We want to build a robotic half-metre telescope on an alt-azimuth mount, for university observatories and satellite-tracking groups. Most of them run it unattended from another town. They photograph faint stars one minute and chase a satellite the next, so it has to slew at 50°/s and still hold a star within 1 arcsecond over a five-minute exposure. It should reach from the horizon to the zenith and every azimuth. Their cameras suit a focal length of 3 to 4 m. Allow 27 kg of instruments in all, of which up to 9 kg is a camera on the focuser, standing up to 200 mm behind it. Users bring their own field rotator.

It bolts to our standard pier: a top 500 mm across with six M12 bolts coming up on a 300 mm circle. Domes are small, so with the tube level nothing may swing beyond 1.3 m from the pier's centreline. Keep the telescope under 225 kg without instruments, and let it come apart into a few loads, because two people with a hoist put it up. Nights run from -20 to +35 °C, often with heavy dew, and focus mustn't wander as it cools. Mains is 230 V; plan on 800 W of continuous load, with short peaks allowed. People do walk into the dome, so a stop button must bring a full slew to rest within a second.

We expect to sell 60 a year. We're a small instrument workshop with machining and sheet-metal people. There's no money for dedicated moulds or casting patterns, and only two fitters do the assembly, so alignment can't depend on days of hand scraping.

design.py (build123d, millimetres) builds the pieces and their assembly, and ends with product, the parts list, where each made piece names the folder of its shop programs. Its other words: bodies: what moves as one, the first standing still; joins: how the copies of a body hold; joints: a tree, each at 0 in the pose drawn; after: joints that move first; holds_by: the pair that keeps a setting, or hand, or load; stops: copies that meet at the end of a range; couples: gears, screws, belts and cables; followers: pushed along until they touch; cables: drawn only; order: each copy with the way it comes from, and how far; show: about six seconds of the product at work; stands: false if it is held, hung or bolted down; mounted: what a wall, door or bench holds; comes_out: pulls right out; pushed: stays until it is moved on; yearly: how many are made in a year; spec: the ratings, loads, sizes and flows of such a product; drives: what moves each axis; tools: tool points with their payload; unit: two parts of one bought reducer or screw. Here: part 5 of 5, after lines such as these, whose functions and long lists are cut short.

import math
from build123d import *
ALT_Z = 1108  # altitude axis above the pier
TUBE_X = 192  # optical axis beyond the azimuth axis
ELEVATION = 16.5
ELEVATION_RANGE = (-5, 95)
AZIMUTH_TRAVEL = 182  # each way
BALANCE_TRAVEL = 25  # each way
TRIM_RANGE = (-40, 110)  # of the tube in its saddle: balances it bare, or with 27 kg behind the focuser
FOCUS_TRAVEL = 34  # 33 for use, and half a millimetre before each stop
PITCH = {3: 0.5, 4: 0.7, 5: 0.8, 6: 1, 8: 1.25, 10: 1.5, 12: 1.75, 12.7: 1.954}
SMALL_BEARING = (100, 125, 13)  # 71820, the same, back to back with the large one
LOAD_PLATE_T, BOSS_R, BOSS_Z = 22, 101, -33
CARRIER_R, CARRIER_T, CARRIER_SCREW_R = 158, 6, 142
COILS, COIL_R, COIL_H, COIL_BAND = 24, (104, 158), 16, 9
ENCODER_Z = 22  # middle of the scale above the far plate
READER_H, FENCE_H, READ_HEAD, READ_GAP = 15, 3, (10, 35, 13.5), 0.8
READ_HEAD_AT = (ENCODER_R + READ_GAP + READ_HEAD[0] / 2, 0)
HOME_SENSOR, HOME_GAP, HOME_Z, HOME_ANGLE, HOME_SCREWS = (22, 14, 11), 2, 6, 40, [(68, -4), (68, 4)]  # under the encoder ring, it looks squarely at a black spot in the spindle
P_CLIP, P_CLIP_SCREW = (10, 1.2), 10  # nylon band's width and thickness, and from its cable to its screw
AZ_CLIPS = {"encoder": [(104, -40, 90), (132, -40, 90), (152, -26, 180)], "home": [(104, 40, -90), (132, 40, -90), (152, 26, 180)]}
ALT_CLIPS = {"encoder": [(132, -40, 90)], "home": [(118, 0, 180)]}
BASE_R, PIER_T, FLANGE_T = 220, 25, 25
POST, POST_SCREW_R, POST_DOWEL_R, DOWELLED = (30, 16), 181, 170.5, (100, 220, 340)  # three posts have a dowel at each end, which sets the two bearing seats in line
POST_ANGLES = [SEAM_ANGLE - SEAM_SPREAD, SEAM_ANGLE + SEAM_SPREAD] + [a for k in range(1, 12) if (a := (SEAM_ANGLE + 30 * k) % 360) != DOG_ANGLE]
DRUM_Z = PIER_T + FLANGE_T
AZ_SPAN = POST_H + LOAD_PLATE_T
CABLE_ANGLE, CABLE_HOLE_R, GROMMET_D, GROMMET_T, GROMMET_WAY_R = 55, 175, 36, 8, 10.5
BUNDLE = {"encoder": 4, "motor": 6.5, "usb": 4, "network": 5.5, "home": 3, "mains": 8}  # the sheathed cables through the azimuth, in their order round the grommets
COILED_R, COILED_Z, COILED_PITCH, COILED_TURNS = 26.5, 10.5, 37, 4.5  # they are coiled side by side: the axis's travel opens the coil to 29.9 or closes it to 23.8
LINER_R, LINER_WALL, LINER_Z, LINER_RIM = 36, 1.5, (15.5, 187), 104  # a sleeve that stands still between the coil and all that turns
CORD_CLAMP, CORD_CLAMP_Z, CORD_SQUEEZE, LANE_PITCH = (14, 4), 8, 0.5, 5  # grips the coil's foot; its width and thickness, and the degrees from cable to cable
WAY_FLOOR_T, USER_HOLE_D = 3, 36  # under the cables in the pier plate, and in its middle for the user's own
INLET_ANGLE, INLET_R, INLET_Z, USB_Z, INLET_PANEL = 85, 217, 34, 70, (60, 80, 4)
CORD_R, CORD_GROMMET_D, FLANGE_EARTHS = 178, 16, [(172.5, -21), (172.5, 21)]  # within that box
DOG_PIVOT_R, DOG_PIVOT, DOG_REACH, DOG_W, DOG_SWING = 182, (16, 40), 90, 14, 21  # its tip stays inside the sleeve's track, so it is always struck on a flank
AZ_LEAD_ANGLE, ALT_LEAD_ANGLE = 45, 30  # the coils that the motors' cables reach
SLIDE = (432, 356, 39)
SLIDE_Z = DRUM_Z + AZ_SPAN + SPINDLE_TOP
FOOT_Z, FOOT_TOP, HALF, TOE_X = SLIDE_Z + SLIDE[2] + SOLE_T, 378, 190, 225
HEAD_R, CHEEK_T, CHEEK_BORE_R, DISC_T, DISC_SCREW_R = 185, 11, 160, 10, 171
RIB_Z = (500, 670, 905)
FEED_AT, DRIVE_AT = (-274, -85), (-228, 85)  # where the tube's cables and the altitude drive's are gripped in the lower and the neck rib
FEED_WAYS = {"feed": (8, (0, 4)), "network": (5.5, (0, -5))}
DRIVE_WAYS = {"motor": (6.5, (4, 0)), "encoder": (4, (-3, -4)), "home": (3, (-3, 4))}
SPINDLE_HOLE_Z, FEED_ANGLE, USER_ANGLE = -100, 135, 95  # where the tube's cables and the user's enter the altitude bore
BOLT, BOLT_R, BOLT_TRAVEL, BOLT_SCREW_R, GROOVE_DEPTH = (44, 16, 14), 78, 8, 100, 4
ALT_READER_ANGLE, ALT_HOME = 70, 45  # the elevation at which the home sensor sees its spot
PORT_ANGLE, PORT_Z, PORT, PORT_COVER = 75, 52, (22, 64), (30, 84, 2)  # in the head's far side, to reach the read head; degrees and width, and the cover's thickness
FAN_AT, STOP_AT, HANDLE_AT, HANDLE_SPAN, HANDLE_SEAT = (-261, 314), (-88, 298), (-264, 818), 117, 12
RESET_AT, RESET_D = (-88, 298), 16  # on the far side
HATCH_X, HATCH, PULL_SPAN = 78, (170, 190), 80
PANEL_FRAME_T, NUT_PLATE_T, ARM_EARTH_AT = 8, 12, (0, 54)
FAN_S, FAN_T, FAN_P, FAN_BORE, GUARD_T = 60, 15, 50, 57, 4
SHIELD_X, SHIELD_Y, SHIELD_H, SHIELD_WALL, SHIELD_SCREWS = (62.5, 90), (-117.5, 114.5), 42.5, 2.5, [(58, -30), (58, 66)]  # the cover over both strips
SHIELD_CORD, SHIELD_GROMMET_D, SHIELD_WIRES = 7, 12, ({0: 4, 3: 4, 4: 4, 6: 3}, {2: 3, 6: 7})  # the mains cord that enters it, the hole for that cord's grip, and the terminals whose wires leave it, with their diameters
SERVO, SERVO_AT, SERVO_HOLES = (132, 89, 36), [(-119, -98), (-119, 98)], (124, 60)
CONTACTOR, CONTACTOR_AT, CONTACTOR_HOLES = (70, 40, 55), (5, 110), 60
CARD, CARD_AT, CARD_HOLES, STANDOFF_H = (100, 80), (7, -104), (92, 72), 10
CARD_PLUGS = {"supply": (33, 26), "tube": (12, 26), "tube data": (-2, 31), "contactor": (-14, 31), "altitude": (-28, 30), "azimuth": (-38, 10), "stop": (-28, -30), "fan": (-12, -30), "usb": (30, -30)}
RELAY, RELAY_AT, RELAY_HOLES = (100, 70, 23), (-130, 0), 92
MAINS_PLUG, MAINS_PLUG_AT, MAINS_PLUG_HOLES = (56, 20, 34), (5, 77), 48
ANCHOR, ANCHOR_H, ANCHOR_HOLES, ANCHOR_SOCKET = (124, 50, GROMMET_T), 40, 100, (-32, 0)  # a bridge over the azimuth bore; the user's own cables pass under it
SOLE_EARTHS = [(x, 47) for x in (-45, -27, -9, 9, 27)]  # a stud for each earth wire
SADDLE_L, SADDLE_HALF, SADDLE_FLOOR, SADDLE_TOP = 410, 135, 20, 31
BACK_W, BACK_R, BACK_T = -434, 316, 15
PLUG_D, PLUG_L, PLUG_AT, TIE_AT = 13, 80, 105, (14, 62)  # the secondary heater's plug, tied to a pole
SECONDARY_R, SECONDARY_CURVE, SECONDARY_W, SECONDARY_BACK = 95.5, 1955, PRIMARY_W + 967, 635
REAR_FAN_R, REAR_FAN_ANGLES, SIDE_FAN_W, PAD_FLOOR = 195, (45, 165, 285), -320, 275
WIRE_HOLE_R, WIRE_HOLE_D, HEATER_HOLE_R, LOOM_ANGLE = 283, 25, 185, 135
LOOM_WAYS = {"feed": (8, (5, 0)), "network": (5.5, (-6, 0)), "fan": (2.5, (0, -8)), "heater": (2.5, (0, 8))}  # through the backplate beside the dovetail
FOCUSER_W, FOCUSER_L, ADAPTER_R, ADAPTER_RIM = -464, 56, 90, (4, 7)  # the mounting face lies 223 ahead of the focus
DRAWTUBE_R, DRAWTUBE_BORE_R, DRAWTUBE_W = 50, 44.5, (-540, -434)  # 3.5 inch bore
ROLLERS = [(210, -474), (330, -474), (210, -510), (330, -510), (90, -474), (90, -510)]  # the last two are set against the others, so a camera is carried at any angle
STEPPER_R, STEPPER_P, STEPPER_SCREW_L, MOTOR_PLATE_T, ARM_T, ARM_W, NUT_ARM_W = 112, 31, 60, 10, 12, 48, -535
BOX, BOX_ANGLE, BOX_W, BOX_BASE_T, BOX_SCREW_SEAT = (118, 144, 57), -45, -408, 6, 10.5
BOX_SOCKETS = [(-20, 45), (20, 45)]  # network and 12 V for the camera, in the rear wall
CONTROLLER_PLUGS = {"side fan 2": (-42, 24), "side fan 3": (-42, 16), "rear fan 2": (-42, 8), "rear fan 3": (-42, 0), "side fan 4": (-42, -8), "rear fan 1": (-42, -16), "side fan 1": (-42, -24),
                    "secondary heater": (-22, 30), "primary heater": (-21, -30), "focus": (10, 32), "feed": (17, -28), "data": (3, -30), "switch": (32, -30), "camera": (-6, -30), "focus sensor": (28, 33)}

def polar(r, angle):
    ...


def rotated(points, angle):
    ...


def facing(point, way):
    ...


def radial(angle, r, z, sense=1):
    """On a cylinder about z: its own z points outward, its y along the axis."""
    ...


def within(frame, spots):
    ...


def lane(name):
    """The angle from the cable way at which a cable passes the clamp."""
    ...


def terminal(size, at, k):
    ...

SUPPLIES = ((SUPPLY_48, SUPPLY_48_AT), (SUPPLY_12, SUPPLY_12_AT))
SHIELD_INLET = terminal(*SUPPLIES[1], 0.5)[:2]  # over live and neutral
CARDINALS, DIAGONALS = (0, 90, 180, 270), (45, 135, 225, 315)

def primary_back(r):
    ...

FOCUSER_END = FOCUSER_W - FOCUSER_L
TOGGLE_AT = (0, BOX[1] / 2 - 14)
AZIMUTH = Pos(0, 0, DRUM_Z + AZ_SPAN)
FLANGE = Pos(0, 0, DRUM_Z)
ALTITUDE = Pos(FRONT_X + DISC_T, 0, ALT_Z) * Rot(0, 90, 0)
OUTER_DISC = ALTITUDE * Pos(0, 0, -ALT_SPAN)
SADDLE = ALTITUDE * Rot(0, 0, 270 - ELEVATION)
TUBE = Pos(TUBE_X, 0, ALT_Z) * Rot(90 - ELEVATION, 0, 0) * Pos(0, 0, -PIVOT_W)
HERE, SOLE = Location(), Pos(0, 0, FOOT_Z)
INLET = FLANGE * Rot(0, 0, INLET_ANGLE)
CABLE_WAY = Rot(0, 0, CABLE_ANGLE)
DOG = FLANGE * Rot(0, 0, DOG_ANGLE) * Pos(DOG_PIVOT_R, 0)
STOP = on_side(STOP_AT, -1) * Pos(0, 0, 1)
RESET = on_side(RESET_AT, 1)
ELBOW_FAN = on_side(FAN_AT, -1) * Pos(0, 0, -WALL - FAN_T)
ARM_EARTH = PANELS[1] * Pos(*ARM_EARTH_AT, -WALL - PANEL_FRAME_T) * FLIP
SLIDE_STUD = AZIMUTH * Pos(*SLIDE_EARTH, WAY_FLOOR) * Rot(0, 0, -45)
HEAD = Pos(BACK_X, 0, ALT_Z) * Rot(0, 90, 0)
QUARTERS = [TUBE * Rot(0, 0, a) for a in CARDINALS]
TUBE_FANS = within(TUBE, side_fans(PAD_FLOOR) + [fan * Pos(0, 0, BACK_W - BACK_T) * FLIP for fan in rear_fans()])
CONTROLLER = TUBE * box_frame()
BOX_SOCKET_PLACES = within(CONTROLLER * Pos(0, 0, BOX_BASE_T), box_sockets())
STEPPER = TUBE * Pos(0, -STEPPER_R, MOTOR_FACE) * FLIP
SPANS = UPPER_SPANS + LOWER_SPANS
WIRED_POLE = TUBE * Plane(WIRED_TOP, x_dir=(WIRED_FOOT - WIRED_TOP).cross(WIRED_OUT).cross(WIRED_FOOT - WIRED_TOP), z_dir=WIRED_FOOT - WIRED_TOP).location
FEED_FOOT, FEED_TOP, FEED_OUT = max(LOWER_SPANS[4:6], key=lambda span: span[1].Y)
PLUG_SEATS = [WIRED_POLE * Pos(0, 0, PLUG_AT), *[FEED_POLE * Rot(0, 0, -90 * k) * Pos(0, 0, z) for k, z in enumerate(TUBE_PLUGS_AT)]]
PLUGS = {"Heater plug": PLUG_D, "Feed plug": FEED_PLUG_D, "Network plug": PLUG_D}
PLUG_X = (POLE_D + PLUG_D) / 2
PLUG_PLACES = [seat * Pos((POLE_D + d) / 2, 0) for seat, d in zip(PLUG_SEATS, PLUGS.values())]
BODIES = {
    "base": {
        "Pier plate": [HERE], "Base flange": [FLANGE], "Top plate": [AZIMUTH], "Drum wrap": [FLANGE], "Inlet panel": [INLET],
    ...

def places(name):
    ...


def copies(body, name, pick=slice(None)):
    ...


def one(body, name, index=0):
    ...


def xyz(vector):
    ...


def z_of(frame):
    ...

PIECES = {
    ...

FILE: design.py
    **{name: {"bought": size} for size, names in {
        "BEARING 626": ["Roller"], "ISO10511 M4": ["Elbow fan nut"], "ISO7089 M8": ["Spring washer"], "ROD M12x25": ["Stop post stud"], "ISO4035 M6": ["Collimation nut"],
        "ISO2338 8x16": ["Load dowel"], "ISO2338 6x20": ["Bracket pin"], "ISO4026 M4x10": ["Roller set screw"], "ORING 85x2": ["Lens cushion"], "ISO2338 6x28": ["Roller pin"], "INSERT M4x6": ["Pad insert", "Inlet cover insert"],
        "ISO2338 4x20": ["Reader dowel"], "ISO2338 5x16": ["Disc dowel"], "ISO2338 5x20": ["Post dowel"], "ISO2338 6x16": ["Rotor dowel"], "ORING 134x3": ["Mirror cushion"],
        "ISO4762 M3x6": ["Board screw"], "ISO4762 M3x8": ["Retainer screw"], "ISO4762 M3x10": ["Encoder screw"], "ISO4762 M3x14": ["Focus motor screw"],
        "ISO4762 M3x12": ["Cell screw"], "ISO4762 M3x20": ["Sensor screw"], "ISO4762 M4x8": ["Vane tip screw", "Earth screw"],
        "ISO4762 M4x12": ["Inlet panel screw", "Clamp screw", "Drive screw", "Supply plate screw", "Pull screw", "Vane root screw"],
        "ISO4762 M4x16": ["Carrier screw", "Controller screw"], "ISO4762 M4x20": ["Lug screw"], "ISO4762 M4x25": ["Reader screw", "Hub screw"],
        "ISO4762 M4x45": ["Mirror retainer screw"], "ISO4762 M4x50": ["Terminal cover screw"],
        "ISO4762 M5x12": ["Blade screw", "Controller foot screw"], "ISO4762 M5x16": ["Keeper screw", "Disc screw", "Focuser clamp screw"], "ISO4762 M5x20": ["Bracket screw"],
        "ISO4762 M5x45": ["Tension screw"], "ISO4762 M5x55": ["Anchor screw"], "ISO4762 M6x12": ["Safety screw"], "ISO4762 M6x20": ["Rotor screw", "Mirror screw"],
        "ISO4762 M6x25": ["Handle screw", "Balance nut screw", "Lock screw", "Node cap screw", "Rear node screw"], "ISO4762 M6x30": ["Backplate screw", "Trim bracket screw"],
        "ISO4762 M6x35": ["Collimation screw"], "ISO4762 M6x40": ["Middle node screw"], "ISO4762 M6x60": ["Focuser screw"], "ISO4762 M8x16": ["Way screw"],
        "ISO4762 M8x25": ["Post screw"], "ISO4762 M8x40": ["Jaw screw"], "ISO4762 M8x70": ["Gib screw"], "ISO4762 M10x25": ["Load screw"], "ISO4762 M10x35": ["Buffer screw"],
        "ISO7380 M3x8": ["Inlet screw"], "ISO7380 M3x10": ["Panel screw"], "ISO7380 M4x8": ["Wrap screw", "Focuser cover screw", "Port screw", "Ring stud"], "ISO7380 M4x10": ["Guard screw", "Inlet cover screw", "Cable clip screw"],
        "ISO7380 M4x12": ["Skirt screw", "Baffle screw", "Liner screw"], "ISO7380 M4x25": ["Fan screw"], "ISO7380 M4x30": ["Elbow fan screw"],
        "ISO7380 M5x10": ["Blanking screw"], "ISO7380 M5x20": ["Front clip screw", "Motor plate screw"], "ISO7380 M5x25": ["Rear clip screw"], "ISO7380 M8x16": ["Accessory screw"], "ISO7380 M8x25": ["Front ring screw"],
        "ISO10642 M4x10": ["Cover screw"], "ISO10642 M4x16": ["Nut arm screw"], "ISO10642 M4x30": ["Cord clamp screw"], "ISO10642 M4x8": ["Supply screw"], "ISO10642 M8x25": ["Sole screw"],
    }.items() for name in names},
}
for blackened in ("Accessory screw", "Handle screw", "Panel screw", "Lock screw", "Vane tip screw", "Lug screw", "Skirt screw", "Baffle screw", "Retainer screw", "Mirror retainer screw"):
    PIECES[blackened]["finish"] = "blackened steel"
for bright in ("Wrap screw", "Cover screw", "Disc screw", "Port screw", "Jaw screw", "Front ring screw", "Front clip screw", "Rear clip screw", "Ring stud", "Blanking screw", "Bracket screw", "Middle node screw", "Tension screw",
               "Collimation screw", "Fan screw", "Earth screw", "Elbow fan screw", "Guard screw", "Vane root screw"):
    PIECES[bright]["finish"] = "stainless steel"


def joined(how, firsts, seconds):
    return [[a, b, how] for a in firsts for b in seconds]


def paired(how, firsts, seconds):
    return [[a, b, how] for a, b in zip(firsts, seconds)]


def drive_joins(fixed, moving, load_plate_copy, far_plate_copy, spindle_copy):
    return [*joined("glue", copies(fixed, "Coil"), copies(fixed, "Coil carrier")),
            *joined("glue", copies(moving, "Magnet") + copies(moving, "Magnet spacer"), copies(moving, "Magnet disc")),
            *joined("press", copies(fixed, "Bearing seal"), [load_plate_copy]), *joined("press", copies(fixed, "Reader dowel"), [far_plate_copy]),
            *paired("press", copies(fixed, "Large bearing outer ring") + copies(fixed, "Small bearing outer ring"), [load_plate_copy, far_plate_copy]),
            *joined("press", [one(moving, name) for name in ("Large bearing inner ring", "Load dowel", "Rotor dowel")], [spindle_copy])]


SIDES, RIBS, CHEEKS = ["Near side-1", "Far side-1"], ["Lower rib-1", "Middle rib-1", "Neck rib-1"], copies("arm", "Cheek")
POLES, BALL_ENDS = copies("tube", "Upper pole") + copies("tube", "Lower pole"), copies("tube", "Ball end")
FEED_POLE_COPY = POLES[SPANS.index((FEED_FOOT, FEED_TOP, FEED_OUT))]
JOINS = [
    *drive_joins("base", "slide", "Top plate-1", "Base flange-1", "Azimuth spindle-1"),
    *drive_joins("arm", "saddle", "Inner disc-1", "Outer disc-1", "Altitude spindle-1"),
    *joined("press", copies("base", "Dog pin") + copies("base", "Cable grommet") + ["Cord grommet-1"], ["Base flange-1"]), *joined("press", copies("arm", "Cable grommet"), ["Cable anchor-1"]),
    *paired("press", copies("base", "Stop buffer") + copies("arm", "Stop buffer"), copies("base", "Dog pin") + copies("arm", "Stop post")),
    *paired("press", copies("base", "Post dowel"), 2 * [one("base", "Post", POST_ANGLES.index(a)) for a in DOWELLED]), *paired("press", copies("arm", "Disc dowel"), CHEEKS),
    *joined("press", copies("base", "Inlet cover insert"), ["Inlet cover-1"]), *joined("press", copies("saddle", "Jaw pin"), ["Saddle-1"]),
    *paired("press", copies("arm", "Feed grommet") + copies("arm", "Drive grommet"), 2 * RIBS[::2]), *joined("press", copies("saddle", "Feed grommet") + ["Edge grommet-1"], ["Altitude spindle-1"]),
    *joined("press", copies("tube", "Wire grommet") + ["Loom grommet-1"], ["Backplate-1"]), ["Terminal grommet-1", "Terminal cover-1", "press"],
    # the arm is TIG welded and its outer seams are ground flush
    *joined("weld", SIDES, ["Back plate-1", "Front plate-1", "Head band-1", "Toe band-1", "Floor-1", *CHEEKS]),
    *joined("weld", RIBS, ["Far side-1", "Back plate-1", "Front plate-1"]),
    *joined("weld", CHEEKS, ["Head band-1"]), *paired("weld", CHEEKS, ["Back plate-1", "Front plate-1"]),
    *paired("weld", ["Floor-1", "Floor-1", "Front plate-1", "Front plate-1", *SIDES], ["Back plate-1", "Toe band-1", "Toe band-1", "Top frame-1", *copies("arm", "Panel frame")]),
    *paired("weld", SIDES, copies("arm", "Handle plate")), *joined("weld", copies("arm", "Accessory plate"), ["Back plate-1"]),
    *joined("press", copies("tube", "Bracket pin"), ["Tube dovetail-1"]),
    *paired("glue", BALL_ENDS[::2], POLES), *paired("glue", BALL_ENDS[1::2], POLES),
    *joined("glue", copies("tube", "Shroud clip", slice(8)) + copies("tube", "Fan pad"), ["Shroud-1"]),
    *joined("glue", copies("tube", "Primary pad"), ["Mirror hub-1", "Primary mirror-1"]), *joined("glue", copies("tube", "Secondary pad"), ["Tilt plate-1", "Secondary mirror-1"]),
    ["Primary heater-1", "Primary mirror-1", "glue"], ["Secondary heater-1", "Secondary mirror-1", "glue"],
    ["Upper baffle-1", "Lower baffle-1", "glue"],
    *paired("glue", copies("arm", "Panel gasket"), copies("arm", "Panel frame")),
    *joined("tie", copies("tube", "Cable tie", slice(2)), ["Upper pole-3", "Heater plug-1"]), *joined("tie", copies("tube", "Cable tie", slice(2, None)), [FEED_POLE_COPY, "Network plug-1"]),
    *joined("tie", copies("tube", "Feed tie"), [FEED_POLE_COPY, "Feed plug-1"]),
    *[[insert, f"Fan pad-{k // 4 + 1}", "press"] for k, insert in enumerate(copies("tube", "Pad insert"))],  # melted in with a hot tip
    *joined("press", copies("focuser", "Roller pin", slice(-2)), ["Focuser body-1"]),
]


# ---- Order of assembly; the screws of both drives, of the stops, of the gib and of the jaw's catches, and the focuser's lead screw, get threadlocker
def put(names, way=None, travel=60):
    return {"put": names, **({"from": xyz(way), "travel": travel} if way else {})}


def fit(body, name, pick=slice(None), travel=40, sense=1):
    """Steps that bring these copies in, each along its own axis."""
    ways = {}
    for copy, place in zip(copies(body, name, pick), BODIES[body][name][pick]):
        ways.setdefault(tuple(xyz(z_of(place) * sense)), []).append(copy)
    return [put(names, way, travel) for way, names in ways.items()]


def group(name, way, travel, *steps):
    return [{"group": name, "steps": list(steps)}, put([f"@{name}"], way, travel)]


def bearing(size, fixed, moving):
    return [one(fixed, f"{size} bearing outer ring"), one(fixed, f"{size} bearing balls"), one(moving, f"{size} bearing inner ring")]


def drive_steps(axis, fixed, moving, load_plate_copy, spindle_copy, out):
    """Builds the motor on its load plate."""
    return [put([load_plate_copy]), put(bearing("Large", fixed, moving), out, 40), *fit(fixed, "Bearing seal"), put([spindle_copy], out, 190), *fit(moving, "Load dowel"), *fit(moving, "Rotor dowel", sense=-1),
            *group(f"{axis} coil ring", -out, 170, put(copies(fixed, "Coil carrier")), *fit(fixed, "Coil", sense=-1)), *fit(fixed, "Carrier screw"),
            *group(f"{axis} magnet ring", -out, 150, put(copies(moving, "Magnet disc")), *fit(moving, "Magnet spacer"), *fit(moving, "Magnet")), *fit(moving, "Rotor screw"),
            *fitted(moving, "Buffer sleeve", "Buffer screw"), *fit(moving, "Encoder ring", travel=60, sense=-1), *fit(moving, "Encoder screw")]


def reader_steps(body):
    return fitted(body, "Reader dowel", "Reader block", "Reader screw", "Encoder read head", "Home sensor", "Sensor screw", "Encoder clip", "Home clip", "Cable clip screw")


def fitted(body, *names):
    return [step for name in names for step in fit(body, name)]


def led_in(names, *moves):
    return {"put": names, "path": [xyz(move) for move in moves]}


def fan(body, index=0):
    return [one(body, "Fan frame", index), one(body, "Fan rotor", index)]


def post_steps(k):
    post = one("base", "Post", k)
    if POST_ANGLES[k] not in DOWELLED:
        return [put([post], Z, 40)]
    lower, upper = copies("base", "Post dowel", slice(DOWELLED.index(POST_ANGLES[k]), None, len(DOWELLED)))
    return group(f"post {k + 1}", Z, 40, put([post]), put([lower], -Z, 30), put([upper], Z, 30))


def clip_steps(pick):
    return [put([clip], Plane(place).x_dir) for clip, place in zip(copies("tube", "Shroud clip", pick), places("Shroud clip")[pick])]


def through_hatch(names, x):
    return led_in(names, Y * 140, X * (HATCH_X - x), Z * 140)


def through_head(name, place):
    return led_in([name], Z * 30, Y * -place.position.Y, Z * (ALT_Z - place.position.Z - 30), X * -160)


def pole_steps(index):
    a, b, way = SPANS[index]
    way, along = (z_of(TUBE * facing(a, v)) for v in (way, b - a))
    return group(f"pole {index + 1}", way, 40, put([POLES[index]]), put([BALL_ENDS[2 * index]], -along, 40), put([BALL_ENDS[2 * index + 1]], along, 40))


def vane_steps(k):
    part, across = slice(2 * k, 2 * k + 2), Plane(QUARTERS[k]).y_dir
    return [put([one("tube", "Vane lug", k)], Plane(QUARTERS[k]).x_dir, 30), *fit("tube", "Lug screw", part),
            put([one("tube", "Vane", k)], -across, 20), *fit("tube", "Vane root screw", part), put([one("tube", "Vane clevis", k)], across, 20), *fit("tube", "Vane tip screw", part)]


X, Y, Z, SKY = Vector(1, 0, 0), Vector(0, 1, 0), Vector(0, 0, 1), z_of(TUBE)
EARTH_STUD = ("Earth washer", "Earth terminal", "Earth screw")
BASE_STEPS = [
    put(["Base flange-1"]), *[step for k in range(len(POST_ANGLES)) for step in post_steps(k)], *fit("base", "Post screw", slice(len(POST_ANGLES))),
    *fitted("base", "Dog pin", "Stop buffer"), *fit("stop dog", "Stop dog", travel=50), *fit("base", "Dog pivot", travel=70),
    *fitted("base", "Cable grommet", "Cord grommet", *EARTH_STUD, "Inlet panel", "Inlet panel screw", "Mains inlet", "Inlet screw", "USB socket", "Network socket"),
    *group("inlet cover", -Plane(INLET).x_dir, 55, put(["Inlet cover-1"]), *fit("base", "Inlet cover insert")), *fit("base", "Inlet cover screw"),
    *reader_steps("base"), *fit("base", "Drum wrap", travel=100), *fit("base", "Wrap screw"),
    *group("azimuth drive", Z, 150, *drive_steps("azimuth", "base", "slide", "Top plate-1", "Azimuth spindle-1", Z)), *fit("base", "Post screw", slice(len(POST_ANGLES), None)),
    put(bearing("Small", "base", "slide"), -Z, 30), put(copies("slide", "Preload shim"), -Z), put(["Clamp ring-1"], -Z), *fit("slide", "Clamp screw"),
    put(["Bore liner-1"], -Z, 190), *fit("base", "Liner screw"), put(["Cord clamp-1"], -Z), *fit("base", "Cord clamp screw"),
    put(["Pier plate-1"], -Z), *fit("base", "Pier screw"), put(["Slide-1"], Z), *fitted("slide", "Load screw", *EARTH_STUD),
]
WELDING_STEPS = [
    put(["Far side-1"]), put([one("arm", "Panel frame", 1), one("arm", "Handle plate", 1)], -Y),
    *group("back", -Y, 60, put(["Back plate-1"]), *fit("arm", "Accessory plate", sense=-1)), put(["Floor-1"], -Y),
    *group("front", -Y, 400, put(["Front plate-1"]), put(["Top frame-1"], -Z)), put(["Toe band-1"], X, 200), put(RIBS, -Y, 400), put(CHEEKS, -Y, 400),
    *group("near side", -Y, 60, put(["Near side-1"]), put([one("arm", "Panel frame"), one("arm", "Handle plate")], Y)), put(["Head band-1"], X, 170),
]
SOLE_STEPS = [
    put(["Sole-1"]), *fitted("arm", "Servo drive", "Contactor", "Safety relay", "Mains plug", "Drive screw", "Standoff", "Interface card", "Board screw"),
    *fitted("arm", "Anchor spacer", "Cable anchor"), *fit("arm", "Anchor screw", travel=60), *fitted("arm", "Cable grommet", "Network socket"),
    *[step for name in EARTH_STUD for step in fit("arm", name, slice(len(SOLE_EARTHS)))],
    *[step for k, name in enumerate(("Motor supply", "Auxiliary supply"))
      for step in group(name.lower(), Z, 60, put([one("arm", "Supply plate", k)]), *fit("arm", name), *fit("arm", "Supply screw", slice(4 * k, 4 * k + 4)))],
    *fitted("arm", "Supply plate screw", "Terminal cover", "Terminal grommet"), *fit("arm", "Terminal cover screw", travel=60),
    put(["Balance dovetail-1"], -Z), *fit("arm", "Way screw"), put(["Balance nut-1"], -Z), *fit("arm", "Balance nut screw"),
]
ARM_STEPS = [
    *WELDING_STEPS, *group("sole", -Z, 80, *SOLE_STEPS), *fit("arm", "Sole screw"),
    *[led_in([one("arm", name, -1)], Y * -30, Z * -ARM_EARTH_AT[1], Y * -2 * HALF) for name in EARTH_STUD],
    *fit("arm", "Fan guard"), through_hatch(fan("arm"), FAN_AT[0]), *fitted("arm", "Elbow fan screw", "Guard screw", "Stop legend"), through_hatch(copies("arm", "Elbow fan nut"), FAN_AT[0]),
    put(["Stop body-1", "Stop head-1"], -Y), *[through_hatch([name], STOP_AT[0]) for name in ("Stop nut-1", "Stop contacts-1")], *fitted("arm", "Handle", "Handle screw", "Accessory screw", "Disc dowel"),
    put(["Reset button-1"], Y), led_in(["Reset nut-1"], Y * -140, X * (HATCH_X - RESET_AT[0]), Z * 140),
    *[through_head(copy, place) for name in ("Feed grommet", "Drive grommet") for copy, place in zip(copies("arm", name), BODIES["arm"][name])],
]
ALTITUDE_STEPS = [
    *group("altitude drive", X, 200, *drive_steps("altitude", "arm", "saddle", "Inner disc-1", "Altitude spindle-1", X), *fitted("saddle", "Feed grommet", "Edge grommet")),
    *fit("arm", "Disc screw", slice(10)),
    *group("outer disc", -X, 120, put(["Outer disc-1"]), *reader_steps("arm"), *fitted("arm", "Stop post stud", "Stop post", "Stop buffer")), *fit("arm", "Disc screw", slice(10, None)),
    put(bearing("Small", "arm", "saddle"), -X, 30), put(copies("saddle", "Preload shim"), -X), put(["Hub-1"], -X), *fit("saddle", "Hub screw"), put(["Lock bolt-1"], -X), *fit("lock screw", "Lock screw"),
    *group("saddle", X, 60, put(["Saddle-1"]), *fit("saddle", "Jaw pin", travel=50), put(["Saddle jaw-1"], Plane(SADDLE).y_dir), *fit("saddle", "Jaw screw", travel=50),
           led_in(copies("saddle", "Jaw catch"), Plane(SADDLE).y_dir * -55, X * 30), *fit("saddle", "Balance nut", sense=-1), *fit("saddle", "Balance nut screw")),
    *fit("saddle", "Load screw"), put(["Port cover-1"], z_of(HEAD * radial(PORT_ANGLE, HEAD_R, 0))), *fit("arm", "Port screw"),
]
PRIMARY_STEPS = [
    put(["Backplate-1"]), *fit("tube", "Ring stud", slice(24, None)), *fit("tube", "Node block", slice(8, None)), *fitted("tube", "Rear node screw", "Backplate screw"),
    *group("primary", SKY, 130, put(["Mirror hub-1"]), put(["Mirror seat-1"], SKY, 120), put(["Primary mirror-1"], SKY, 120), {"put": copies("tube", "Primary pad"), "in_place": "poured"},
           put(["Mirror cushion-1"], SKY), put(["Mirror retainer-1"], SKY), *fit("tube", "Mirror retainer screw", travel=50), put(["Primary heater-1"], -SKY),
           *fit("tube", "Lower baffle"), *fitted("tube", "Baffle screw", "Upper baffle")), *fit("tube", "Mirror screw"),
    *group("corrector", -SKY, 130, put(["Lens cell-1"]), *fitted("tube", "Rear lens", "Lens spacer", "Front lens", "Lens cushion", "Lens retainer", "Retainer screw")), *fit("tube", "Cell screw"),
    put(["Focuser adapter-1"], -SKY), put(["Focuser clamp-1"], -SKY), *fit("tube", "Focuser clamp screw"),
    put(["Shroud-1"], SKY, 600), *fitted("tube", "Fan pad", "Pad insert"), *clip_steps(slice(8)), *fit("tube", "Rear clip screw"),
    *[put(fan("tube", k), z_of(seat), 30) for k, seat in enumerate(TUBE_FANS)], *fitted("tube", "Fan guard", "Fan screw", "Wire grommet", "Loom grommet"),
]
SPIDER_STEPS = [
    put(["Secondary housing-1"]), *[step for k in range(4) for step in vane_steps(k)], *fitted("tube", "Collimation nut", "Collimation screw"),
    *group("secondary", -SKY, 60, put(["Secondary mirror-1"]), *fitted("tube", "Secondary heater", "Secondary pad", "Tilt plate")), *fitted("tube", "Collimation spring", "Spring washer"), *fit("tube", "Centre screw", travel=60),
    put(["Secondary baffle-1"], -SKY, 110), *fit("tube", "Skirt screw"),
]
FOCUSER_STEPS = [
    put(["Focuser body-1"]), *[put([roller], SKY * (1 if w > FOCUSER_W - FOCUSER_L / 2 else -1)) for roller, (_, w) in zip(copies("focuser", "Roller"), ROLLERS)],
    *fit("focuser", "Roller pin", travel=30), *fit("focuser", "Roller set screw"),
    *group("focus motor", -SKY, 60, put(["Focus motor-1", "Focus nut-1"]), put(["Motor plate-1"], -SKY), *fitted("focuser", "Focus motor screw", "Focus sensor", "Focus sensor nut")), *fit("focuser", "Motor plate screw"),
    *group("drawtube", -SKY, 110, put(["Drawtube-1"]), *fit("drawtube", "Nut arm", travel=100), *fitted("drawtube", "Nut arm screw", "Focus lead screw")), *fit("drawtube", "Focus guide", travel=80),
]
TUBE_STEPS = [
    *PRIMARY_STEPS,
    *group("middle ring", SKY, 150, put(["Middle ring-1"]), *fit("tube", "Node block", slice(8)), *fit("tube", "Middle node screw", travel=50), *clip_steps(slice(8, None)), *fit("tube", "Front clip screw"),
           *fit("tube", "Ring stud", slice(16, 24)), *fit("tube", "Blanking screw")),
    *[step for k in range(8, 16) for step in pole_steps(k)], *fit("tube", "Node cap", slice(8, None)), *fit("tube", "Node cap screw", slice(16, None)),
    *pole_steps(0),
    {"group": "front ring", "steps": [put(["Front ring-1"]), *fitted("tube", "Front block", "Front ring screw"), *fit("tube", "Ring stud", slice(16)), *group("spider", -SKY, 150, *SPIDER_STEPS), *fit("tube", "Tension screw", travel=55)]},
    led_in(["@front ring"], X * -25, SKY * 200),
    *[step for k in range(1, 8) for step in pole_steps(k)], *fit("tube", "Node cap", slice(8)), *fit("tube", "Node cap screw", slice(16)),
    *[put([f"{name}-1"], Plane(seat).x_dir, 30) for name, seat in zip(PLUGS, PLUG_SEATS)], {"put": copies("tube", "Cable tie") + copies("tube", "Feed tie"), "in_place": "tied"},
    put(["Tube dovetail-1"], -X), *fitted("tube", "Bracket pin", "Bracket screw", "Safety screw", "Blade washer", "Expansion blade", "Blade screw"),
    *group("focuser", -SKY, 60, *FOCUSER_STEPS), *fit("focuser", "Focuser screw", travel=70),
    put(["Focuser cover-1"], -SKY, 130), *fit("focuser", "Focuser cover screw"), *fitted("tube", "Tube handle", "Handle screw"),
    *fitted("tube", "Controller base", "Controller foot screw", "Standoff", "Controller board", "Board screw"),
    *group("controller cover", z_of(CONTROLLER), 70, put(["Controller cover-1"]), *fit("tube", "Controller switch", travel=70, sense=-1), *fitted("tube", "Switch nut", "Network socket", "Camera outlet"),
           led_in(copies("tube", "Socket nut"), Plane(CONTROLLER).y_dir * 20, z_of(CONTROLLER) * -70)), *fit("tube", "Controller screw", travel=70),
]
ORDER = [
    *BASE_STEPS,
    {"group": "arm", "steps": ARM_STEPS}, led_in(["@arm"], Y * 9, Z * 60),
    put(["Gib-1"], -X, 420), *fit("slide", "Gib screw", travel=80), *fit("balance screw", "Balance screw", travel=120), *fitted("slide", "Keeper", "Keeper screw"),
    *ALTITUDE_STEPS,
    *group("tube", SKY, 520, *TUBE_STEPS),  # it slides in from the front on the eased jaw, which its catches hold
    *fitted("tube", "Trim bracket", "Trim bracket screw"), *fit("trim screw", "Trim screw", travel=200), *fitted("tube", "Keeper", "Keeper screw"),
    *fitted("arm", "Panel gasket", "Side panel", "Panel screw", "Panel knob", "Toe gasket", "Hatch gasket", "Toe cover"),
    *group("hatch", Z, 40, put(["Hatch-1"]), *fitted("arm", "Hatch pull", "Pull screw")), *fit("arm", "Cover screw"),
]


# ---- Cables
def cable(d, *legs, colour="black"):
    """Each leg is a body, a frame and corner points in it; the corners are rounded to four diameters."""
    path = [(body, (frame * Pos(*point)).position) for body, frame, points in legs for point in points]
    runs = [b - a for (_, a), (_, b) in zip(path, path[1:])]
    room = [run.length * (0.49 if 0 < k < len(runs) - 1 else 0.9) for k, run in enumerate(runs)]
    through = [(*path[0], runs[0])]
    for k, ((body, at), before, after) in enumerate(zip(path[1:], runs, runs[1:])):
        cut = min(max(4 * d * math.tan(math.radians(before.get_angle(after) / 2)), d), *room[k:k + 2])
        through += [(body, at - before.normalized() * cut, before), (body, at + after.normalized() * cut, after)]
    return {"d": d, "finish": f"{colour} rubber", "through": [[body, xyz(at), xyz(way.normalized())] for body, at, way in (*through, (*path[-1], runs[-1]))]}


def about(*points):
    """Points given as radius, angle and height."""
    return [(*polar(r, angle), z) for r, angle, z in points]


def plug(index, k):
    x, y = rotated([(28 * k - 42, SERVO[1] / 2 - 6)], 180 * index)[0]
    return SERVO_AT[index][0] + x, SERVO_AT[index][1] + y, 22


def on_card(name):
    return CARD_AT[0] + CARD_PLUGS[name][0], CARD_AT[1] + CARD_PLUGS[name][1], STANDOFF_H + 1.6


def rise(end, height):
    return [end, (*end[:2], height)]


def jumper(d, start, end, height, colour="black"):
    return cable(d, ("arm", SOLE, rise(start, height) + rise(end, height)[::-1]), colour=colour)


def in_clamp(name):
    return CORD_CLAMP_Z + (BUNDLE[name] - CORD_SQUEEZE) / 2 - DRUM_Z

def under_the_stop(name):
    """Straight out through the first two clips, and round through the third."""
    (_, across, _), _, (r, along, _) = AZ_CLIPS[name]
    z, onward = BUNDLE[name] / 2 + P_CLIP[1], along - math.copysign(8, along)
    return about((r / polar(1, across - along)[0], across, z), (r / polar(1, onward - along)[0], onward, z))


def through_flange(name, fall):
    """Down through the flange's grommet and along the pier plate's cable way."""
    side, aside = polar(GROMMET_WAY_R, 240 + 60 * list(BUNDLE).index(name))
    level = PIER_T / 2 - 0.6 * side - DRUM_Z
    return [(CABLE_HOLE_R + side, aside, fall), (CABLE_HOLE_R + side, aside, level), *about((112, lane(name), in_clamp(name)))]


def up_the_bore(name, start, height, end):
    """Through the clamp, in a spiral under the liner, coiled up inside it, ever steeper to the anchor's grommet, and over to its plug."""
    k, corner_r = list(BUNDLE).index(name), COILED_R / polar(1, 15)[0]
    first, sweep, (x, y) = 120 + 60 * k, round(360 * COILED_TURNS), polar(GROMMET_WAY_R, CABLE_ANGLE + 60 + 60 * k)
    spiral = [(corner_r + 2 + (first - a) / 9, a, COILED_Z - DRUM_Z) for a in range(60 if name == "mains" else 30, first, 30)]
    turns = [(corner_r, first + a, COILED_Z + COILED_PITCH * a / 360 - DRUM_Z) for a in range(0, sweep + 1, 30)]
    steeper = about(*[(r, CABLE_ANGLE + first + sweep + a, z) for r, a, z in ((26.5, 30, -31), (24, 62, -19), (18, 95, 0))])
    return cable(BUNDLE[name], ("base", FLANGE * CABLE_WAY, [*start, *about((50 + 5 * k, lane(name), in_clamp(name)), *spiral, *turns)]),
                 ("arm", SOLE, [*steeper, (x, y, 24), (x, y, height), *rise(end, height)[::-1]]))


def winding(body, frame):
    """The motor's cable ends at the second coil, with a tail to each neighbour; each phase runs on through every third coil to the star point."""
    step = 360 / COILS
    runs = [(COIL_R[0] - 1, BOSS_Z - 2 - 2.3 * k, [step * n for n in coils], colour)
            for k, (coils, colour) in enumerate(((range(0, COILS, 3), "brown"), (range(1, COILS, 3), "black"), (range(2, COILS, 3), "grey"), (range(COILS - 3, COILS), "blue")))]
    runs += [(COIL_R[1] + 0.3, -LOAD_PLATE_T - CARRIER_T - 2, angles, colour) for angles, colour in (((3, step), "brown"), ((step, 2 * step - 3), "grey"))]
    return [{"d": 2, "finish": f"{colour} rubber", "through": [[body, xyz(spot.position), xyz(Plane(spot).x_dir)] for spot in within(frame, [radial(a, r, z) for a in angles])]}
            for r, z, angles, colour in runs]


def up_the_arm(name, start, height, *legs):
    """From the altitude's drive through the grommets of both ribs."""
    d, way = DRIVE_WAYS[name]
    x, y = DRIVE_AT[0] + way[0], DRIVE_AT[1] + way[1]
    return cable(d, ("arm", SOLE, [*rise(start, height), (x + 30, y, height), (x, y, height + 90), (x, y, RIB_Z[2] - FOOT_Z + 5 * d)]), *legs)


def cable_way(k):
    """In through the controller cover's slot, in two rows."""
    x, z = 4.5 * k - 27, BOX_BASE_T + 25 + 4 * (-1) ** k
    return [(x, -100 - k, -25), (x, -100 - k, z), (x, -66, z)]


def on_controller(name, z=BOX_BASE_T + STANDOFF_H + 1.6):
    return *rotated([CONTROLLER_PLUGS[name]], 90)[0], z


def to_controller(d, name, k, *legs):
    x, y, z = on_controller(name, cable_way(k)[-1][2] + 16)
    return cable(d, *legs, ("tube", CONTROLLER, [*cable_way(k), (x, y - 6, z), on_controller(name)]))


def round_the_back(r, start):
    """Along the backplate to the controller."""
    turn = (BOX_ANGLE - start + 180) % 360 - 180
    steps = round(abs(turn) / 22)
    return about(*[(r, start + turn * k / steps, BACK_W - BACK_T - 6) for k in range(1, steps)])


def through_backplate(angle, d=2.5, way=(0, 0)):
    return [(*rotated([(WIRE_HOLE_R + way[0], way[1])], angle)[0], w) for w in (BACK_W + 25, BACK_W - BACK_T - 10 - 4 * d)]


def to_the_tube(name, side, plug_place):
    """Through the grommets of both ribs, in a slack loop to that of the altitude spindle, along its bore, and past the trim screw in a bight for the trim's travel."""
    shift = FEED_WAYS[name][1][1]
    x, y, z, top = FEED_AT[0] + shift, FEED_AT[1], SPINDLE_HOLE_Z + shift, 64 - 6 * side
    return [("arm", SOLE, [(x + 32, y + 20 - 8 * side, 110 - 8 * side), (x, y, 200), (x, y, RIB_Z[2] - FOOT_Z + 40)]),
            ("saddle", SADDLE, [*about((145, FEED_ANGLE, z), (7 + 7 * side, FEED_ANGLE, z)), (-7 * side, 17, top)]),
            ("tube", SADDLE, [(-75, 32, top), (-75, -32, top), (105 + 15 * side, -36, 79 - 5 * side), (130 + 16 * side, -100 + 8 * side, 84)]), ("tube", plug_place, [(0, 0, PLUG_L + 55), (0, 0, PLUG_L)])]


def from_the_plug(name, plug_place, past_the_pole, angle, back_r):
    return [("tube", plug_place, [(0, 0, 0), (0, 0, -3 * LOOM_WAYS[name][0])]),
            ("tube", TUBE, [*about(past_the_pole, (274, angle, -320), (274, angle, -370)), *through_backplate(LOOM_ANGLE, *LOOM_WAYS[name]), *round_the_back(back_r, LOOM_ANGLE)])]


def focuser_loop(r):
    """Lets the focuser turn."""
    return "tube", TUBE * Pos(115, -STEPPER_R - 45, FOCUSER_W - 28), about(*[(r, 60 - 60 * k, -1.5 * k) for k in range(7)])


SUPPLY_A, SUPPLY_B = ([terminal(size, at, k) for k in range(9)] for size, at in SUPPLIES)
STUDS = [(CONTACTOR_AT[0] + side * 12, CONTACTOR_AT[1], CONTACTOR[2]) for side in (1, -1)]
COIL_PLUG, SOLE_LUGS = (CONTACTOR_AT[0], CONTACTOR_AT[1] - 14, CONTACTOR[2] - 8), [(x, y + 12, 5) for x, y in SOLE_EARTHS]
SHIELD_END = (*SHIELD_INLET, SHIELD_H - SHIELD_WALL - 4)
MAINS_IN, *MAINS_OUT = [(MAINS_PLUG_AT[0] + x, MAINS_PLUG_AT[1], MAINS_PLUG[2]) for x in (-11, 12, 2)]
RELAY_PLUGS = [(RELAY_AT[0] + x, RELAY_AT[1] + y, RELAY[2]) for x, y in ((30, -25), (10, -25), (-20, -25), (-20, 25), (25, 25))]
SPREAD = INLET_ANGLE - CABLE_ANGLE
FEED_D, FEED_LANE = FEED_WAYS["feed"][0], cable_way(13)[0][0]
FEED_END = (FEED_LANE, -55, cable_way(13)[-1][2])  # of its sheath
TABS = [(INLET_R - 30, x, INLET_Z + y) for x, y in ((14, 7), (14, -7), (-15, 0))]
FLANGE_LUGS, CORD_END = [(x + 12, y, 5) for x, y in FLANGE_EARTHS], (CORD_R, 0, 6)
CORD_LEVEL = WAY_FLOOR_T + BUNDLE["mains"] / 2 - DRUM_Z  # it lies on the floor of its way
READER = OUTER_DISC * Rot(0, 0, ALT_READER_ANGLE)
HEAD_END, HOME_END = (READ_HEAD_AT[0], -READ_HEAD[1] / 2, ENCODER_Z), (SMALL_BEARING[0] / 2 + HOME_GAP + HOME_SENSOR[0], HOME_ANGLE, 4)
ENCODER_DOWN = about((84, AZ_CLIPS["encoder"][0][1], BUNDLE["encoder"] / 2 + P_CLIP[1]))
FOCUS_SENSOR = places("Focus sensor")[0]


def from_socket(y, z):
    """From the back of a data socket, out of the inlet's cover and past the next post."""
    return [(*rotated([(x, side)], SPREAD)[0], height) for x, side, height in ((INLET_R - 18, y, USB_Z), (178, y, z), (160, -23, z))] + about((163, SPREAD - 19, z))


CABLES = [
    # mains: single cores within the inlet's box, a sheathed cord from there to the plug on the sole, another from that into the terminal cover, and single cores only under it
    *[cable(3, ("base", INLET, [tab, (173, tab[1], tab[2]), (CORD_R - 2 * side, 2, 14), CORD_END]), colour=colour) for tab, side, colour in zip(TABS, (1, -1), ("brown", "blue"))],
    cable(3, ("base", INLET, [TABS[2], (172, -18, INLET_Z), (*FLANGE_LUGS[0][:2], 15), FLANGE_LUGS[0]]), colour="green"),
    cable(3, ("base", INLET, [*rise(FLANGE_LUGS[1], 20), (CORD_R, 0, 20), CORD_END]), colour="green"),
    up_the_bore("mains", about((CORD_R, SPREAD, CORD_END[2]), *[(r, SPREAD, CORD_LEVEL) for r in (CORD_R, CORD_R - 50)], (LINER_RIM + 4, SPREAD, in_clamp("mains"))), 100, MAINS_IN),
    jumper(SHIELD_CORD, MAINS_OUT[0], SHIELD_END, 88), jumper(3, MAINS_OUT[1], SOLE_LUGS[2], 52, "green"),
    *[cable(3, ("arm", SOLE, [SHIELD_END, SUPPLY_B[k]]), colour=colour) for k, colour in enumerate(("brown", "blue"))],
    *[cable(3, ("arm", SOLE, [SUPPLY_B[k], (72 - 3 * k, SUPPLY_B[k][1], 35 + 3 * k), (72 - 3 * k, SUPPLY_A[8 - k][1], 35 + 3 * k), SUPPLY_A[8 - k]]), colour=colour) for k, colour in enumerate(("brown", "blue"))],
    # earth: from the sole to both supplies, to the arm, and in a bight for the balance's travel to the slide, which carries the spindle
    jumper(3, SOLE_LUGS[3], SUPPLY_A[6], 64, "green"), jumper(3, SOLE_LUGS[4], SUPPLY_B[2], 56, "green"),
    cable(3, ("arm", SOLE, [*rise(SOLE_LUGS[1], 120), (17, 150, 130)]), ("arm", ARM_EARTH, [(34, 0, 5), (16, 0, 3)]), colour="green"),
    cable(3, ("slide", SLIDE_STUD, [(16, 0, 3), (44, 0, 6)]), ("arm", SOLE, [(-42, -20, -19), (-60, 25, -19), (-16, 27, -19), (-16, 27, 24), *rise(SOLE_LUGS[0], 24)[::-1]]), colour="green"),
    # 48 V through the contactor, and its return
    jumper(4, SUPPLY_A[0], STUDS[0], 100, "red"), *[jumper(4, STUDS[1], plug(k, 3 * (1 - k)), 80 + 6 * k, "red") for k in (0, 1)],
    *[jumper(4, SUPPLY_A[3 + k], plug(k, 3 * (1 - k)), 128 + 8 * k) for k in (0, 1)],
    # 12 V to the card, the elbow fan and the contactor's coil; data to the drives; the safety relay to the card, the stop button, the reset button and both quick-stop inputs
    jumper(7, SUPPLY_B[6], on_card("supply"), 112), jumper(4, on_card("contactor"), COIL_PLUG, 106),
    *[jumper(4, on_card(name), plug(k, 2 - k), 60) for k, name in enumerate(("azimuth", "altitude"))],
    jumper(4, on_card("stop"), RELAY_PLUGS[0], 66), cable(4, ("arm", SOLE, rise(RELAY_PLUGS[1], 70)), ("arm", STOP, [(0, -14, -85), (0, -14, -47)])),
    cable(3, ("arm", SOLE, rise(RELAY_PLUGS[4], RESET_AT[1] - FOOT_Z + 20)), ("arm", RESET, [(4, 0, -60), (4, 0, -33)])),
    *[jumper(3, RELAY_PLUGS[2 + k], plug(k, 2 - k), 46) for k in (0, 1)],
    cable(3, ("arm", SOLE, [*rise(on_card("fan"), 50), (-190, -120, 50)]), ("arm", ELBOW_FAN, [(0, -40, -20), (0, -FAN_S / 2, 1)])),
    # USB and the network, and the azimuth's motor, encoder and home sensor
    up_the_bore("usb", [*from_socket(-12, 66), *through_flange("usb", 66)], 120, on_card("usb")),
    up_the_bore("network", [*from_socket(12, 77), *through_flange("network", 77)], 96, (*ANCHOR_SOCKET, ANCHOR_H + ANCHOR[2] + 4)),
    up_the_bore("motor", [*about((COIL_R[1] - 1, AZ_LEAD_ANGLE - CABLE_ANGLE - 3, AZ_SPAN - 32)), *through_flange("motor", AZ_SPAN - 39)], 86, plug(0, 0)),
    up_the_bore("encoder", [HEAD_END, (READ_HEAD_AT[0], -32, ENCODER_Z), *ENCODER_DOWN, *under_the_stop("encoder"), *through_flange("encoder", 27)], 72, plug(0, 1)),
    up_the_bore("home", [*about(HOME_END, (88, HOME_ANGLE, BUNDLE["home"] / 2 + P_CLIP[1])), *under_the_stop("home"), *through_flange("home", 22)], 78, plug(0, 1)),
    # the altitude's motor, encoder and home sensor
    up_the_arm("motor", plug(1, 3), 90, ("arm", ALTITUDE, about((COIL_R[1] - 1, ALT_LEAD_ANGLE - 3, -34)))),
    up_the_arm("encoder", plug(1, 2), 76, ("arm", READER, [*about((172, -44, 30), (156, -40, ENCODER_DOWN[0][2])), *ENCODER_DOWN, (READ_HEAD_AT[0], -32, ENCODER_Z), HEAD_END])),
    up_the_arm("home", plug(1, 2), 68, ("arm", READER, [*about((176, -38, 40)), *[(ALT_CLIPS["home"][0][0], y, BUNDLE["home"] / 2 + P_CLIP[1]) for y in (-70, 24)], *about((88, 24, 4), (88, HOME_ANGLE, 4), HOME_END)])),
    *winding("base", AZIMUTH * Rot(0, 0, AZ_LEAD_ANGLE - 360 / COILS)), *winding("arm", ALTITUDE * Rot(0, 0, ALT_LEAD_ANGLE - 360 / COILS)),
    # the tube's feed, 12 V and data, and the camera's network; each parts at a plug beside the dovetail
    cable(FEED_D, ("arm", SOLE, rise(on_card("tube"), 102)), *to_the_tube("feed", 1, PLUG_PLACES[1])), jumper(2.5, on_card("tube data"), (*on_card("tube")[:2], 30), 50),
    cable(FEED_D, *from_the_plug("feed", PLUG_PLACES[1], (275, 159, -226), 151, 251), ("tube", CONTROLLER, [(FEED_LANE, -108, -38), (FEED_LANE, -108, FEED_END[2]), FEED_END])),
    *[cable(d, ("tube", CONTROLLER, [FEED_END, (FEED_LANE, -35, FEED_END[2] + 2), on_controller(name, 54), on_controller(name)])) for d, name in ((5, "feed"), (2.5, "data"))],
    cable(5.5, ("arm", SOLE, [(*ANCHOR_SOCKET, ANCHOR_H + ANCHOR[2] - 18), (*ANCHOR_SOCKET, 8), (-66, -30, 10), (-72, -42, 118)]), *to_the_tube("network", -1, PLUG_PLACES[2])),
    cable(5.5, *from_the_plug("network", PLUG_PLACES[2], (308, 155, -296), 154, 242),
          ("tube", CONTROLLER, [(-32, -104, -25), (-32, -104, BOX_BASE_T + 25), (-32, -20, BOX_BASE_T + 25), (BOX_SOCKETS[0][0], -20, BOX_BASE_T + BOX_SOCKETS[0][1])]), ("tube", BOX_SOCKET_PLACES[0], [(0, 0, -18)])),
    cable(4, ("tube", BOX_SOCKET_PLACES[1], [(0, 0, -18), (0, 0, -50)]), ("tube", CONTROLLER, [on_controller("camera", 44), on_controller("camera")])),
    # the tube's fans, heaters, focus motor and focus sensor
    *[to_controller(2.5, f"side fan {n + 1}", k, ("tube", TUBE_FANS[n], [(0, -FAN_S / 2, 6.5), (0, -56, 6.5)]),
                    ("tube", TUBE, [*through_backplate(DIAGONALS[n], way=way), *round_the_back(r, DIAGONALS[n])]))
      for n, k, r, way in ((0, 11, 263, (0, 0)), (1, 1, 259, LOOM_WAYS["fan"][1]), (2, 2, 252, (0, 0)), (3, 7, 0, (0, 0)))],
    *[to_controller(2.5, f"rear fan {n + 1}", k, ("tube", TUBE_FANS[4 + n], [(FAN_S / 2, 0, 6), (FAN_S / 2 + 18, 0, 6)]), ("tube", TUBE, round_the_back(r, REAR_FAN_ANGLES[n])))
      for n, k, r in ((0, 10, 236), (1, 3, 240), (2, 4, 232))],
    to_controller(3.5, "primary heater", 8, ("tube", TUBE, about((HEATER_HOLE_R, BOX_ANGLE, primary_back(HEATER_HOLE_R) - 0.5), (HEATER_HOLE_R, BOX_ANGLE, BACK_W - BACK_T - 20)))),
    cable(2.5, ("tube", TUBE, [*about((93, 100, SECONDARY_BACK + 0.2), (SECONDARY_R + 6, 100, SECONDARY_BACK - 1), (122, 100, SECONDARY_BACK - 1)), (-4, 135, 680), (-4, 226, 694), (-24, 256, 672)]),
          ("tube", WIRED_POLE, [(-8, -20, 62), (12, -14, 80), (PLUG_X, 0, PLUG_AT - 10), (PLUG_X, 0, PLUG_AT)])),
    to_controller(2.5, "secondary heater", 0, ("tube", WIRED_POLE, [(PLUG_X, 0, PLUG_AT + PLUG_L), (PLUG_X, 0, PLUG_AT + PLUG_L + 15), (14, 0, 250), (14, 0, 470), (12, 9, 515), (7, 14, 560)]),
                  ("tube", TUBE, [*about((319, 119, 40), (319, 119, -45), (274, 119, -110), (274, 133, -215), (274, 148, -270), (274, 148, -350)),
                                  *through_backplate(LOOM_ANGLE, *LOOM_WAYS["heater"]), *round_the_back(267, LOOM_ANGLE)])),
    cable(5, ("tube", CONTROLLER, [(*TOGGLE_AT, BOX_BASE_T + BOX[2] - 18), (8, TOGGLE_AT[1] - 6, 32), on_controller("switch")])),
    to_controller(4, "focus", 6, ("focuser", STEPPER, [(21, 0, -28), (50, 0, -28)]), focuser_loop(52)),
    to_controller(2.5, "focus sensor", 5, ("focuser", FOCUS_SENSOR, [(0, 0, -25), (0, 0, -52)]), ("focuser", STEPPER, [(14, 0, -39), (50, 0, -39)]), focuser_loop(56)),
]


ALT_RANGE = [limit - ELEVATION for limit in ELEVATION_RANGE]
product = {
    "name": "Robotic telescope",
    "yearly": 60,
    "pieces": PIECES,
    "bodies": {body: [copy for name in parts for copy in copies(body, name)] for body, parts in BODIES.items()},
    "joins": JOINS,
    "joints": [
        {"name": "azimuth", "type": "hinge", "on": "base", "moves": "slide", "at": xyz(AZIMUTH.position), "axis": [0, 0, 1], "range": [-AZIMUTH_TRAVEL, AZIMUTH_TRAVEL]},
        {"name": "stop dog", "type": "hinge", "on": "base", "moves": "stop dog", "at": xyz(DOG.position), "axis": [0, 0, 1], "range": [-DOG_SWING, DOG_SWING]},
        {"name": "balance screw", "type": "hinge", "on": "slide", "moves": "balance screw", "at": xyz(places("Balance screw")[0].position), "axis": [1, 0, 0],
         "range": [side * 360 * BALANCE_TRAVEL / PITCH[10] for side in (-1, 1)]},
        {"name": "balance", "type": "slide", "on": "slide", "moves": "arm", "at": [0, 0, SLIDE_Z + SLIDE[2]], "axis": [1, 0, 0], "range": [-BALANCE_TRAVEL, BALANCE_TRAVEL],
         "holds_by": ["Gib-1", "Balance dovetail-1"]},  # the three gib screws are eased first; they have no joints of their own
        {"name": "altitude", "type": "hinge", "on": "arm", "moves": "saddle", "at": xyz(ALTITUDE.position), "axis": [-1, 0, 0], "range": ALT_RANGE},
        {"name": "trim", "type": "slide", "on": "saddle", "moves": "tube", "at": xyz((SADDLE * Pos(0, 0, SADDLE_FLOOR)).position), "axis": xyz(SKY), "range": list(TRIM_RANGE),
         "holds_by": ["Saddle jaw-1", "Tube dovetail-1"]},  # the three jaw screws are eased half a turn first; they have no joints of their own
        {"name": "trim screw", "type": "hinge", "on": "tube", "moves": "trim screw", "at": xyz(places("Trim screw")[0].position), "axis": xyz(SKY), "range": [360 * end / PITCH[10] for end in TRIM_RANGE]},
        {"name": "lock screw", "type": "screw", "on": "arm", "moves": "lock screw", "at": xyz(places("Lock screw")[0].position), "axis": [-1, 0, 0], "pitch": PITCH[6], "range": [0, 12 * 360], "comes_out": True},
        {"name": "lock bolt", "type": "slide", "on": "arm", "moves": "lock bolt", "at": xyz(places("Lock screw")[0].position), "axis": [0, 0, 1], "range": [0, BOLT_TRAVEL],
         "after": {"altitude": -ELEVATION, "lock screw": 180}, "holds_by": ["Lock screw-1", "Lock bolt-1"]},
        {"name": "stop button", "type": "slide", "on": "arm", "moves": "stop button", "at": xyz(STOP.position), "axis": [0, 1, 0], "range": [0, 5], "holds_by": ["Stop head-1", "Stop body-1"]},
        {"name": "focuser turn", "type": "hinge", "on": "tube", "moves": "focuser", "at": xyz((TUBE * Pos(0, 0, BACK_W - BACK_T)).position), "axis": xyz(-SKY),
         "holds_by": ["Focuser clamp-1", "Focuser adapter-1"]},  # by hand, with the clamp's screws eased; the cable's loop allows half a turn each way
        {"name": "focus screw", "type": "hinge", "on": "focuser", "moves": "focus screw", "at": xyz(STEPPER.position), "axis": xyz(-SKY)},
        {"name": "focus", "type": "slide", "on": "focuser", "moves": "drawtube", "at": xyz((TUBE * Pos(0, 0, FOCUSER_END)).position), "axis": xyz(-SKY), "range": [0, FOCUS_TRAVEL]},
    ],
    "stops": [
        {"joint": "balance", "at": -BALANCE_TRAVEL, "between": ["Balance nut-1", "Slide-1"]}, {"joint": "balance", "at": BALANCE_TRAVEL, "between": ["Balance nut-1", "Slide-1"]},
        {"joint": "trim", "at": TRIM_RANGE[0], "between": ["Safety screw-1", "Saddle-1"]}, {"joint": "trim", "at": TRIM_RANGE[1], "between": ["Trim bracket-1", "Balance nut-2"]},
        {"joint": "lock bolt", "at": 0, "between": ["Lock bolt-1", "Lock screw-1"]}, {"joint": "lock bolt", "at": BOLT_TRAVEL, "between": ["Lock bolt-1", "Lock screw-1"]},
        {"joint": "stop button", "at": 5, "between": ["Stop head-1", "Stop body-1"]},
        {"joint": "focus", "at": 0, "between": ["Nut arm-1", "Focus motor screw-1"]}, {"joint": "focus", "at": FOCUS_TRAVEL, "between": ["Focus guide-1", "Focuser body-1"]},
    ],
    "couples": [
        {"follows": "balance", "drive": "balance screw", "ratio": -PITCH[10] / 360, "between": ["Balance nut-1", "Balance screw-1"]},
        {"follows": "trim", "drive": "trim screw", "ratio": PITCH[10] / 360, "between": ["Balance nut-2", "Trim screw-1"]},
        {"follows": "focus screw", "drive": "focus", "ratio": -180, "between": ["Focus nut-1", "Focus lead screw-1"], "unit": True},
    ],
    "followers": [{"joint": "stop dog", "between": ["Stop dog-1", "Buffer sleeve-1"], "pushed": True}],
    "drives": [  # 24 coils against 32 magnets give 3.45 N m an ampere: 7.8 A and 150 W rated; 19.7 A, 43 V and 980 W at the peak.
        {"joint": "azimuth", "by": [one("base", "Coil"), one("slide", "Magnet")], "rated": 27, "peak": 68, "speed": 50, "brake": False},
        {"joint": "altitude", "by": [one("arm", "Coil"), one("saddle", "Magnet")], "rated": 27, "peak": 68, "speed": 50, "brake": False},
        {"joint": "focus", "by": ["Focus motor-1", "Focus lead screw-1"], "rated": 120, "peak": 120, "speed": 20, "brake": False},
    ],
    "tools": [  # 27 kg of instruments: a 9 kg camera on the focuser; the rest rides on the rings in balance, and is placed on the altitude axis
        {"on": "Drawtube-1", "at": xyz((TUBE * Pos(0, 0, DRAWTUBE_W[0])).position), "payload_kg": 9}, {"on": "Middle ring-1", "at": [TUBE_X, 0, ALT_Z], "payload_kg": 18},
    ],
    # 230 V, 10 A at the fused inlet: a sheathed cord of 3 x 1.5 mm2 runs up the azimuth's liner to the mains plug, and another on to both supplies' covered terminals.
    # Each earth wire has a stud of its own: two on the base flange, five on the sole, one on the arm and one on the slide, which carries the azimuth spindle.
    # 48 V, 12.5 A (25 A for 5 s: one axis at its peak) from the motor supply, through the contactor, to two servo drives (12 A, 25 A peak): each feeds its motor by three cores of 1.5 mm2.
    # 5 V, 0.2 A from each servo drive: its encoder read head and its home sensor, by a cable each.
    # 12 V, 17 A from the auxiliary supply, by 2 x 2.5 mm2 and a 23 A plug, to the interface card. There a 2 A fuse covers the elbow fan, the safety relay, the contactor's coil and the logic, on plugs for 3 A and more,
    # and a 10 A fuse the tube's feed: 2 x 2.5 mm2 and a data pair, on plugs for 16 A and more, which drops 0.43 V at 9 A.
    # The stop button opens the safety relay, which makes both servo drives brake at once through their quick-stop inputs
    # and drops the contactor 0.5 s later. It stays off, after a stop or a power cut, until 12 V is pulsed on to its reset input:
    # by the reset button, or by the card's high-side switch, which answers only to a keyed command from the computer.
    # USB from the base's socket to the interface card; RS-485 from there to both servo drives and, in the tube's feed, to the controller board. The network runs from the base to the camera's socket on the controller.
    # 12 V, 9 A on the controller board, with a fuse for each branch: the primary's heater 5 A, the camera's outlet 4 A (for 3 A), the secondary's heater 1.5 A, three rear and four side fans 1.1 A a group,
    # and the focus sensor 0.2 A. Heaters and fans are switched by transistors, and the heaters have thermistors; the focus motor is on an A4988, which limits it to 1.3 A and is off at rest.
    "cables": CABLES,
    "order": ORDER,
    "show": [
        {"move": {"azimuth": -70, "altitude": 55}, "seconds": 2}, {"move": {"focus": 18}, "seconds": 1},
        {"move": {"azimuth": -64, "altitude": 58}, "seconds": 1, "steady": True}, {"move": {"azimuth": 20, "altitude": 10, "focus": 0}, "seconds": 2.5},
    ],
    "spec": {"grams": 203000, "volts": 230, "watts": 800,
             "hot": {"Primary heater-1": 30, "Secondary heater-1": 30}},  # they keep the mirrors a few degrees above the dew point
    "stands": False,
    "mounted": ["Pier plate-1"],
}
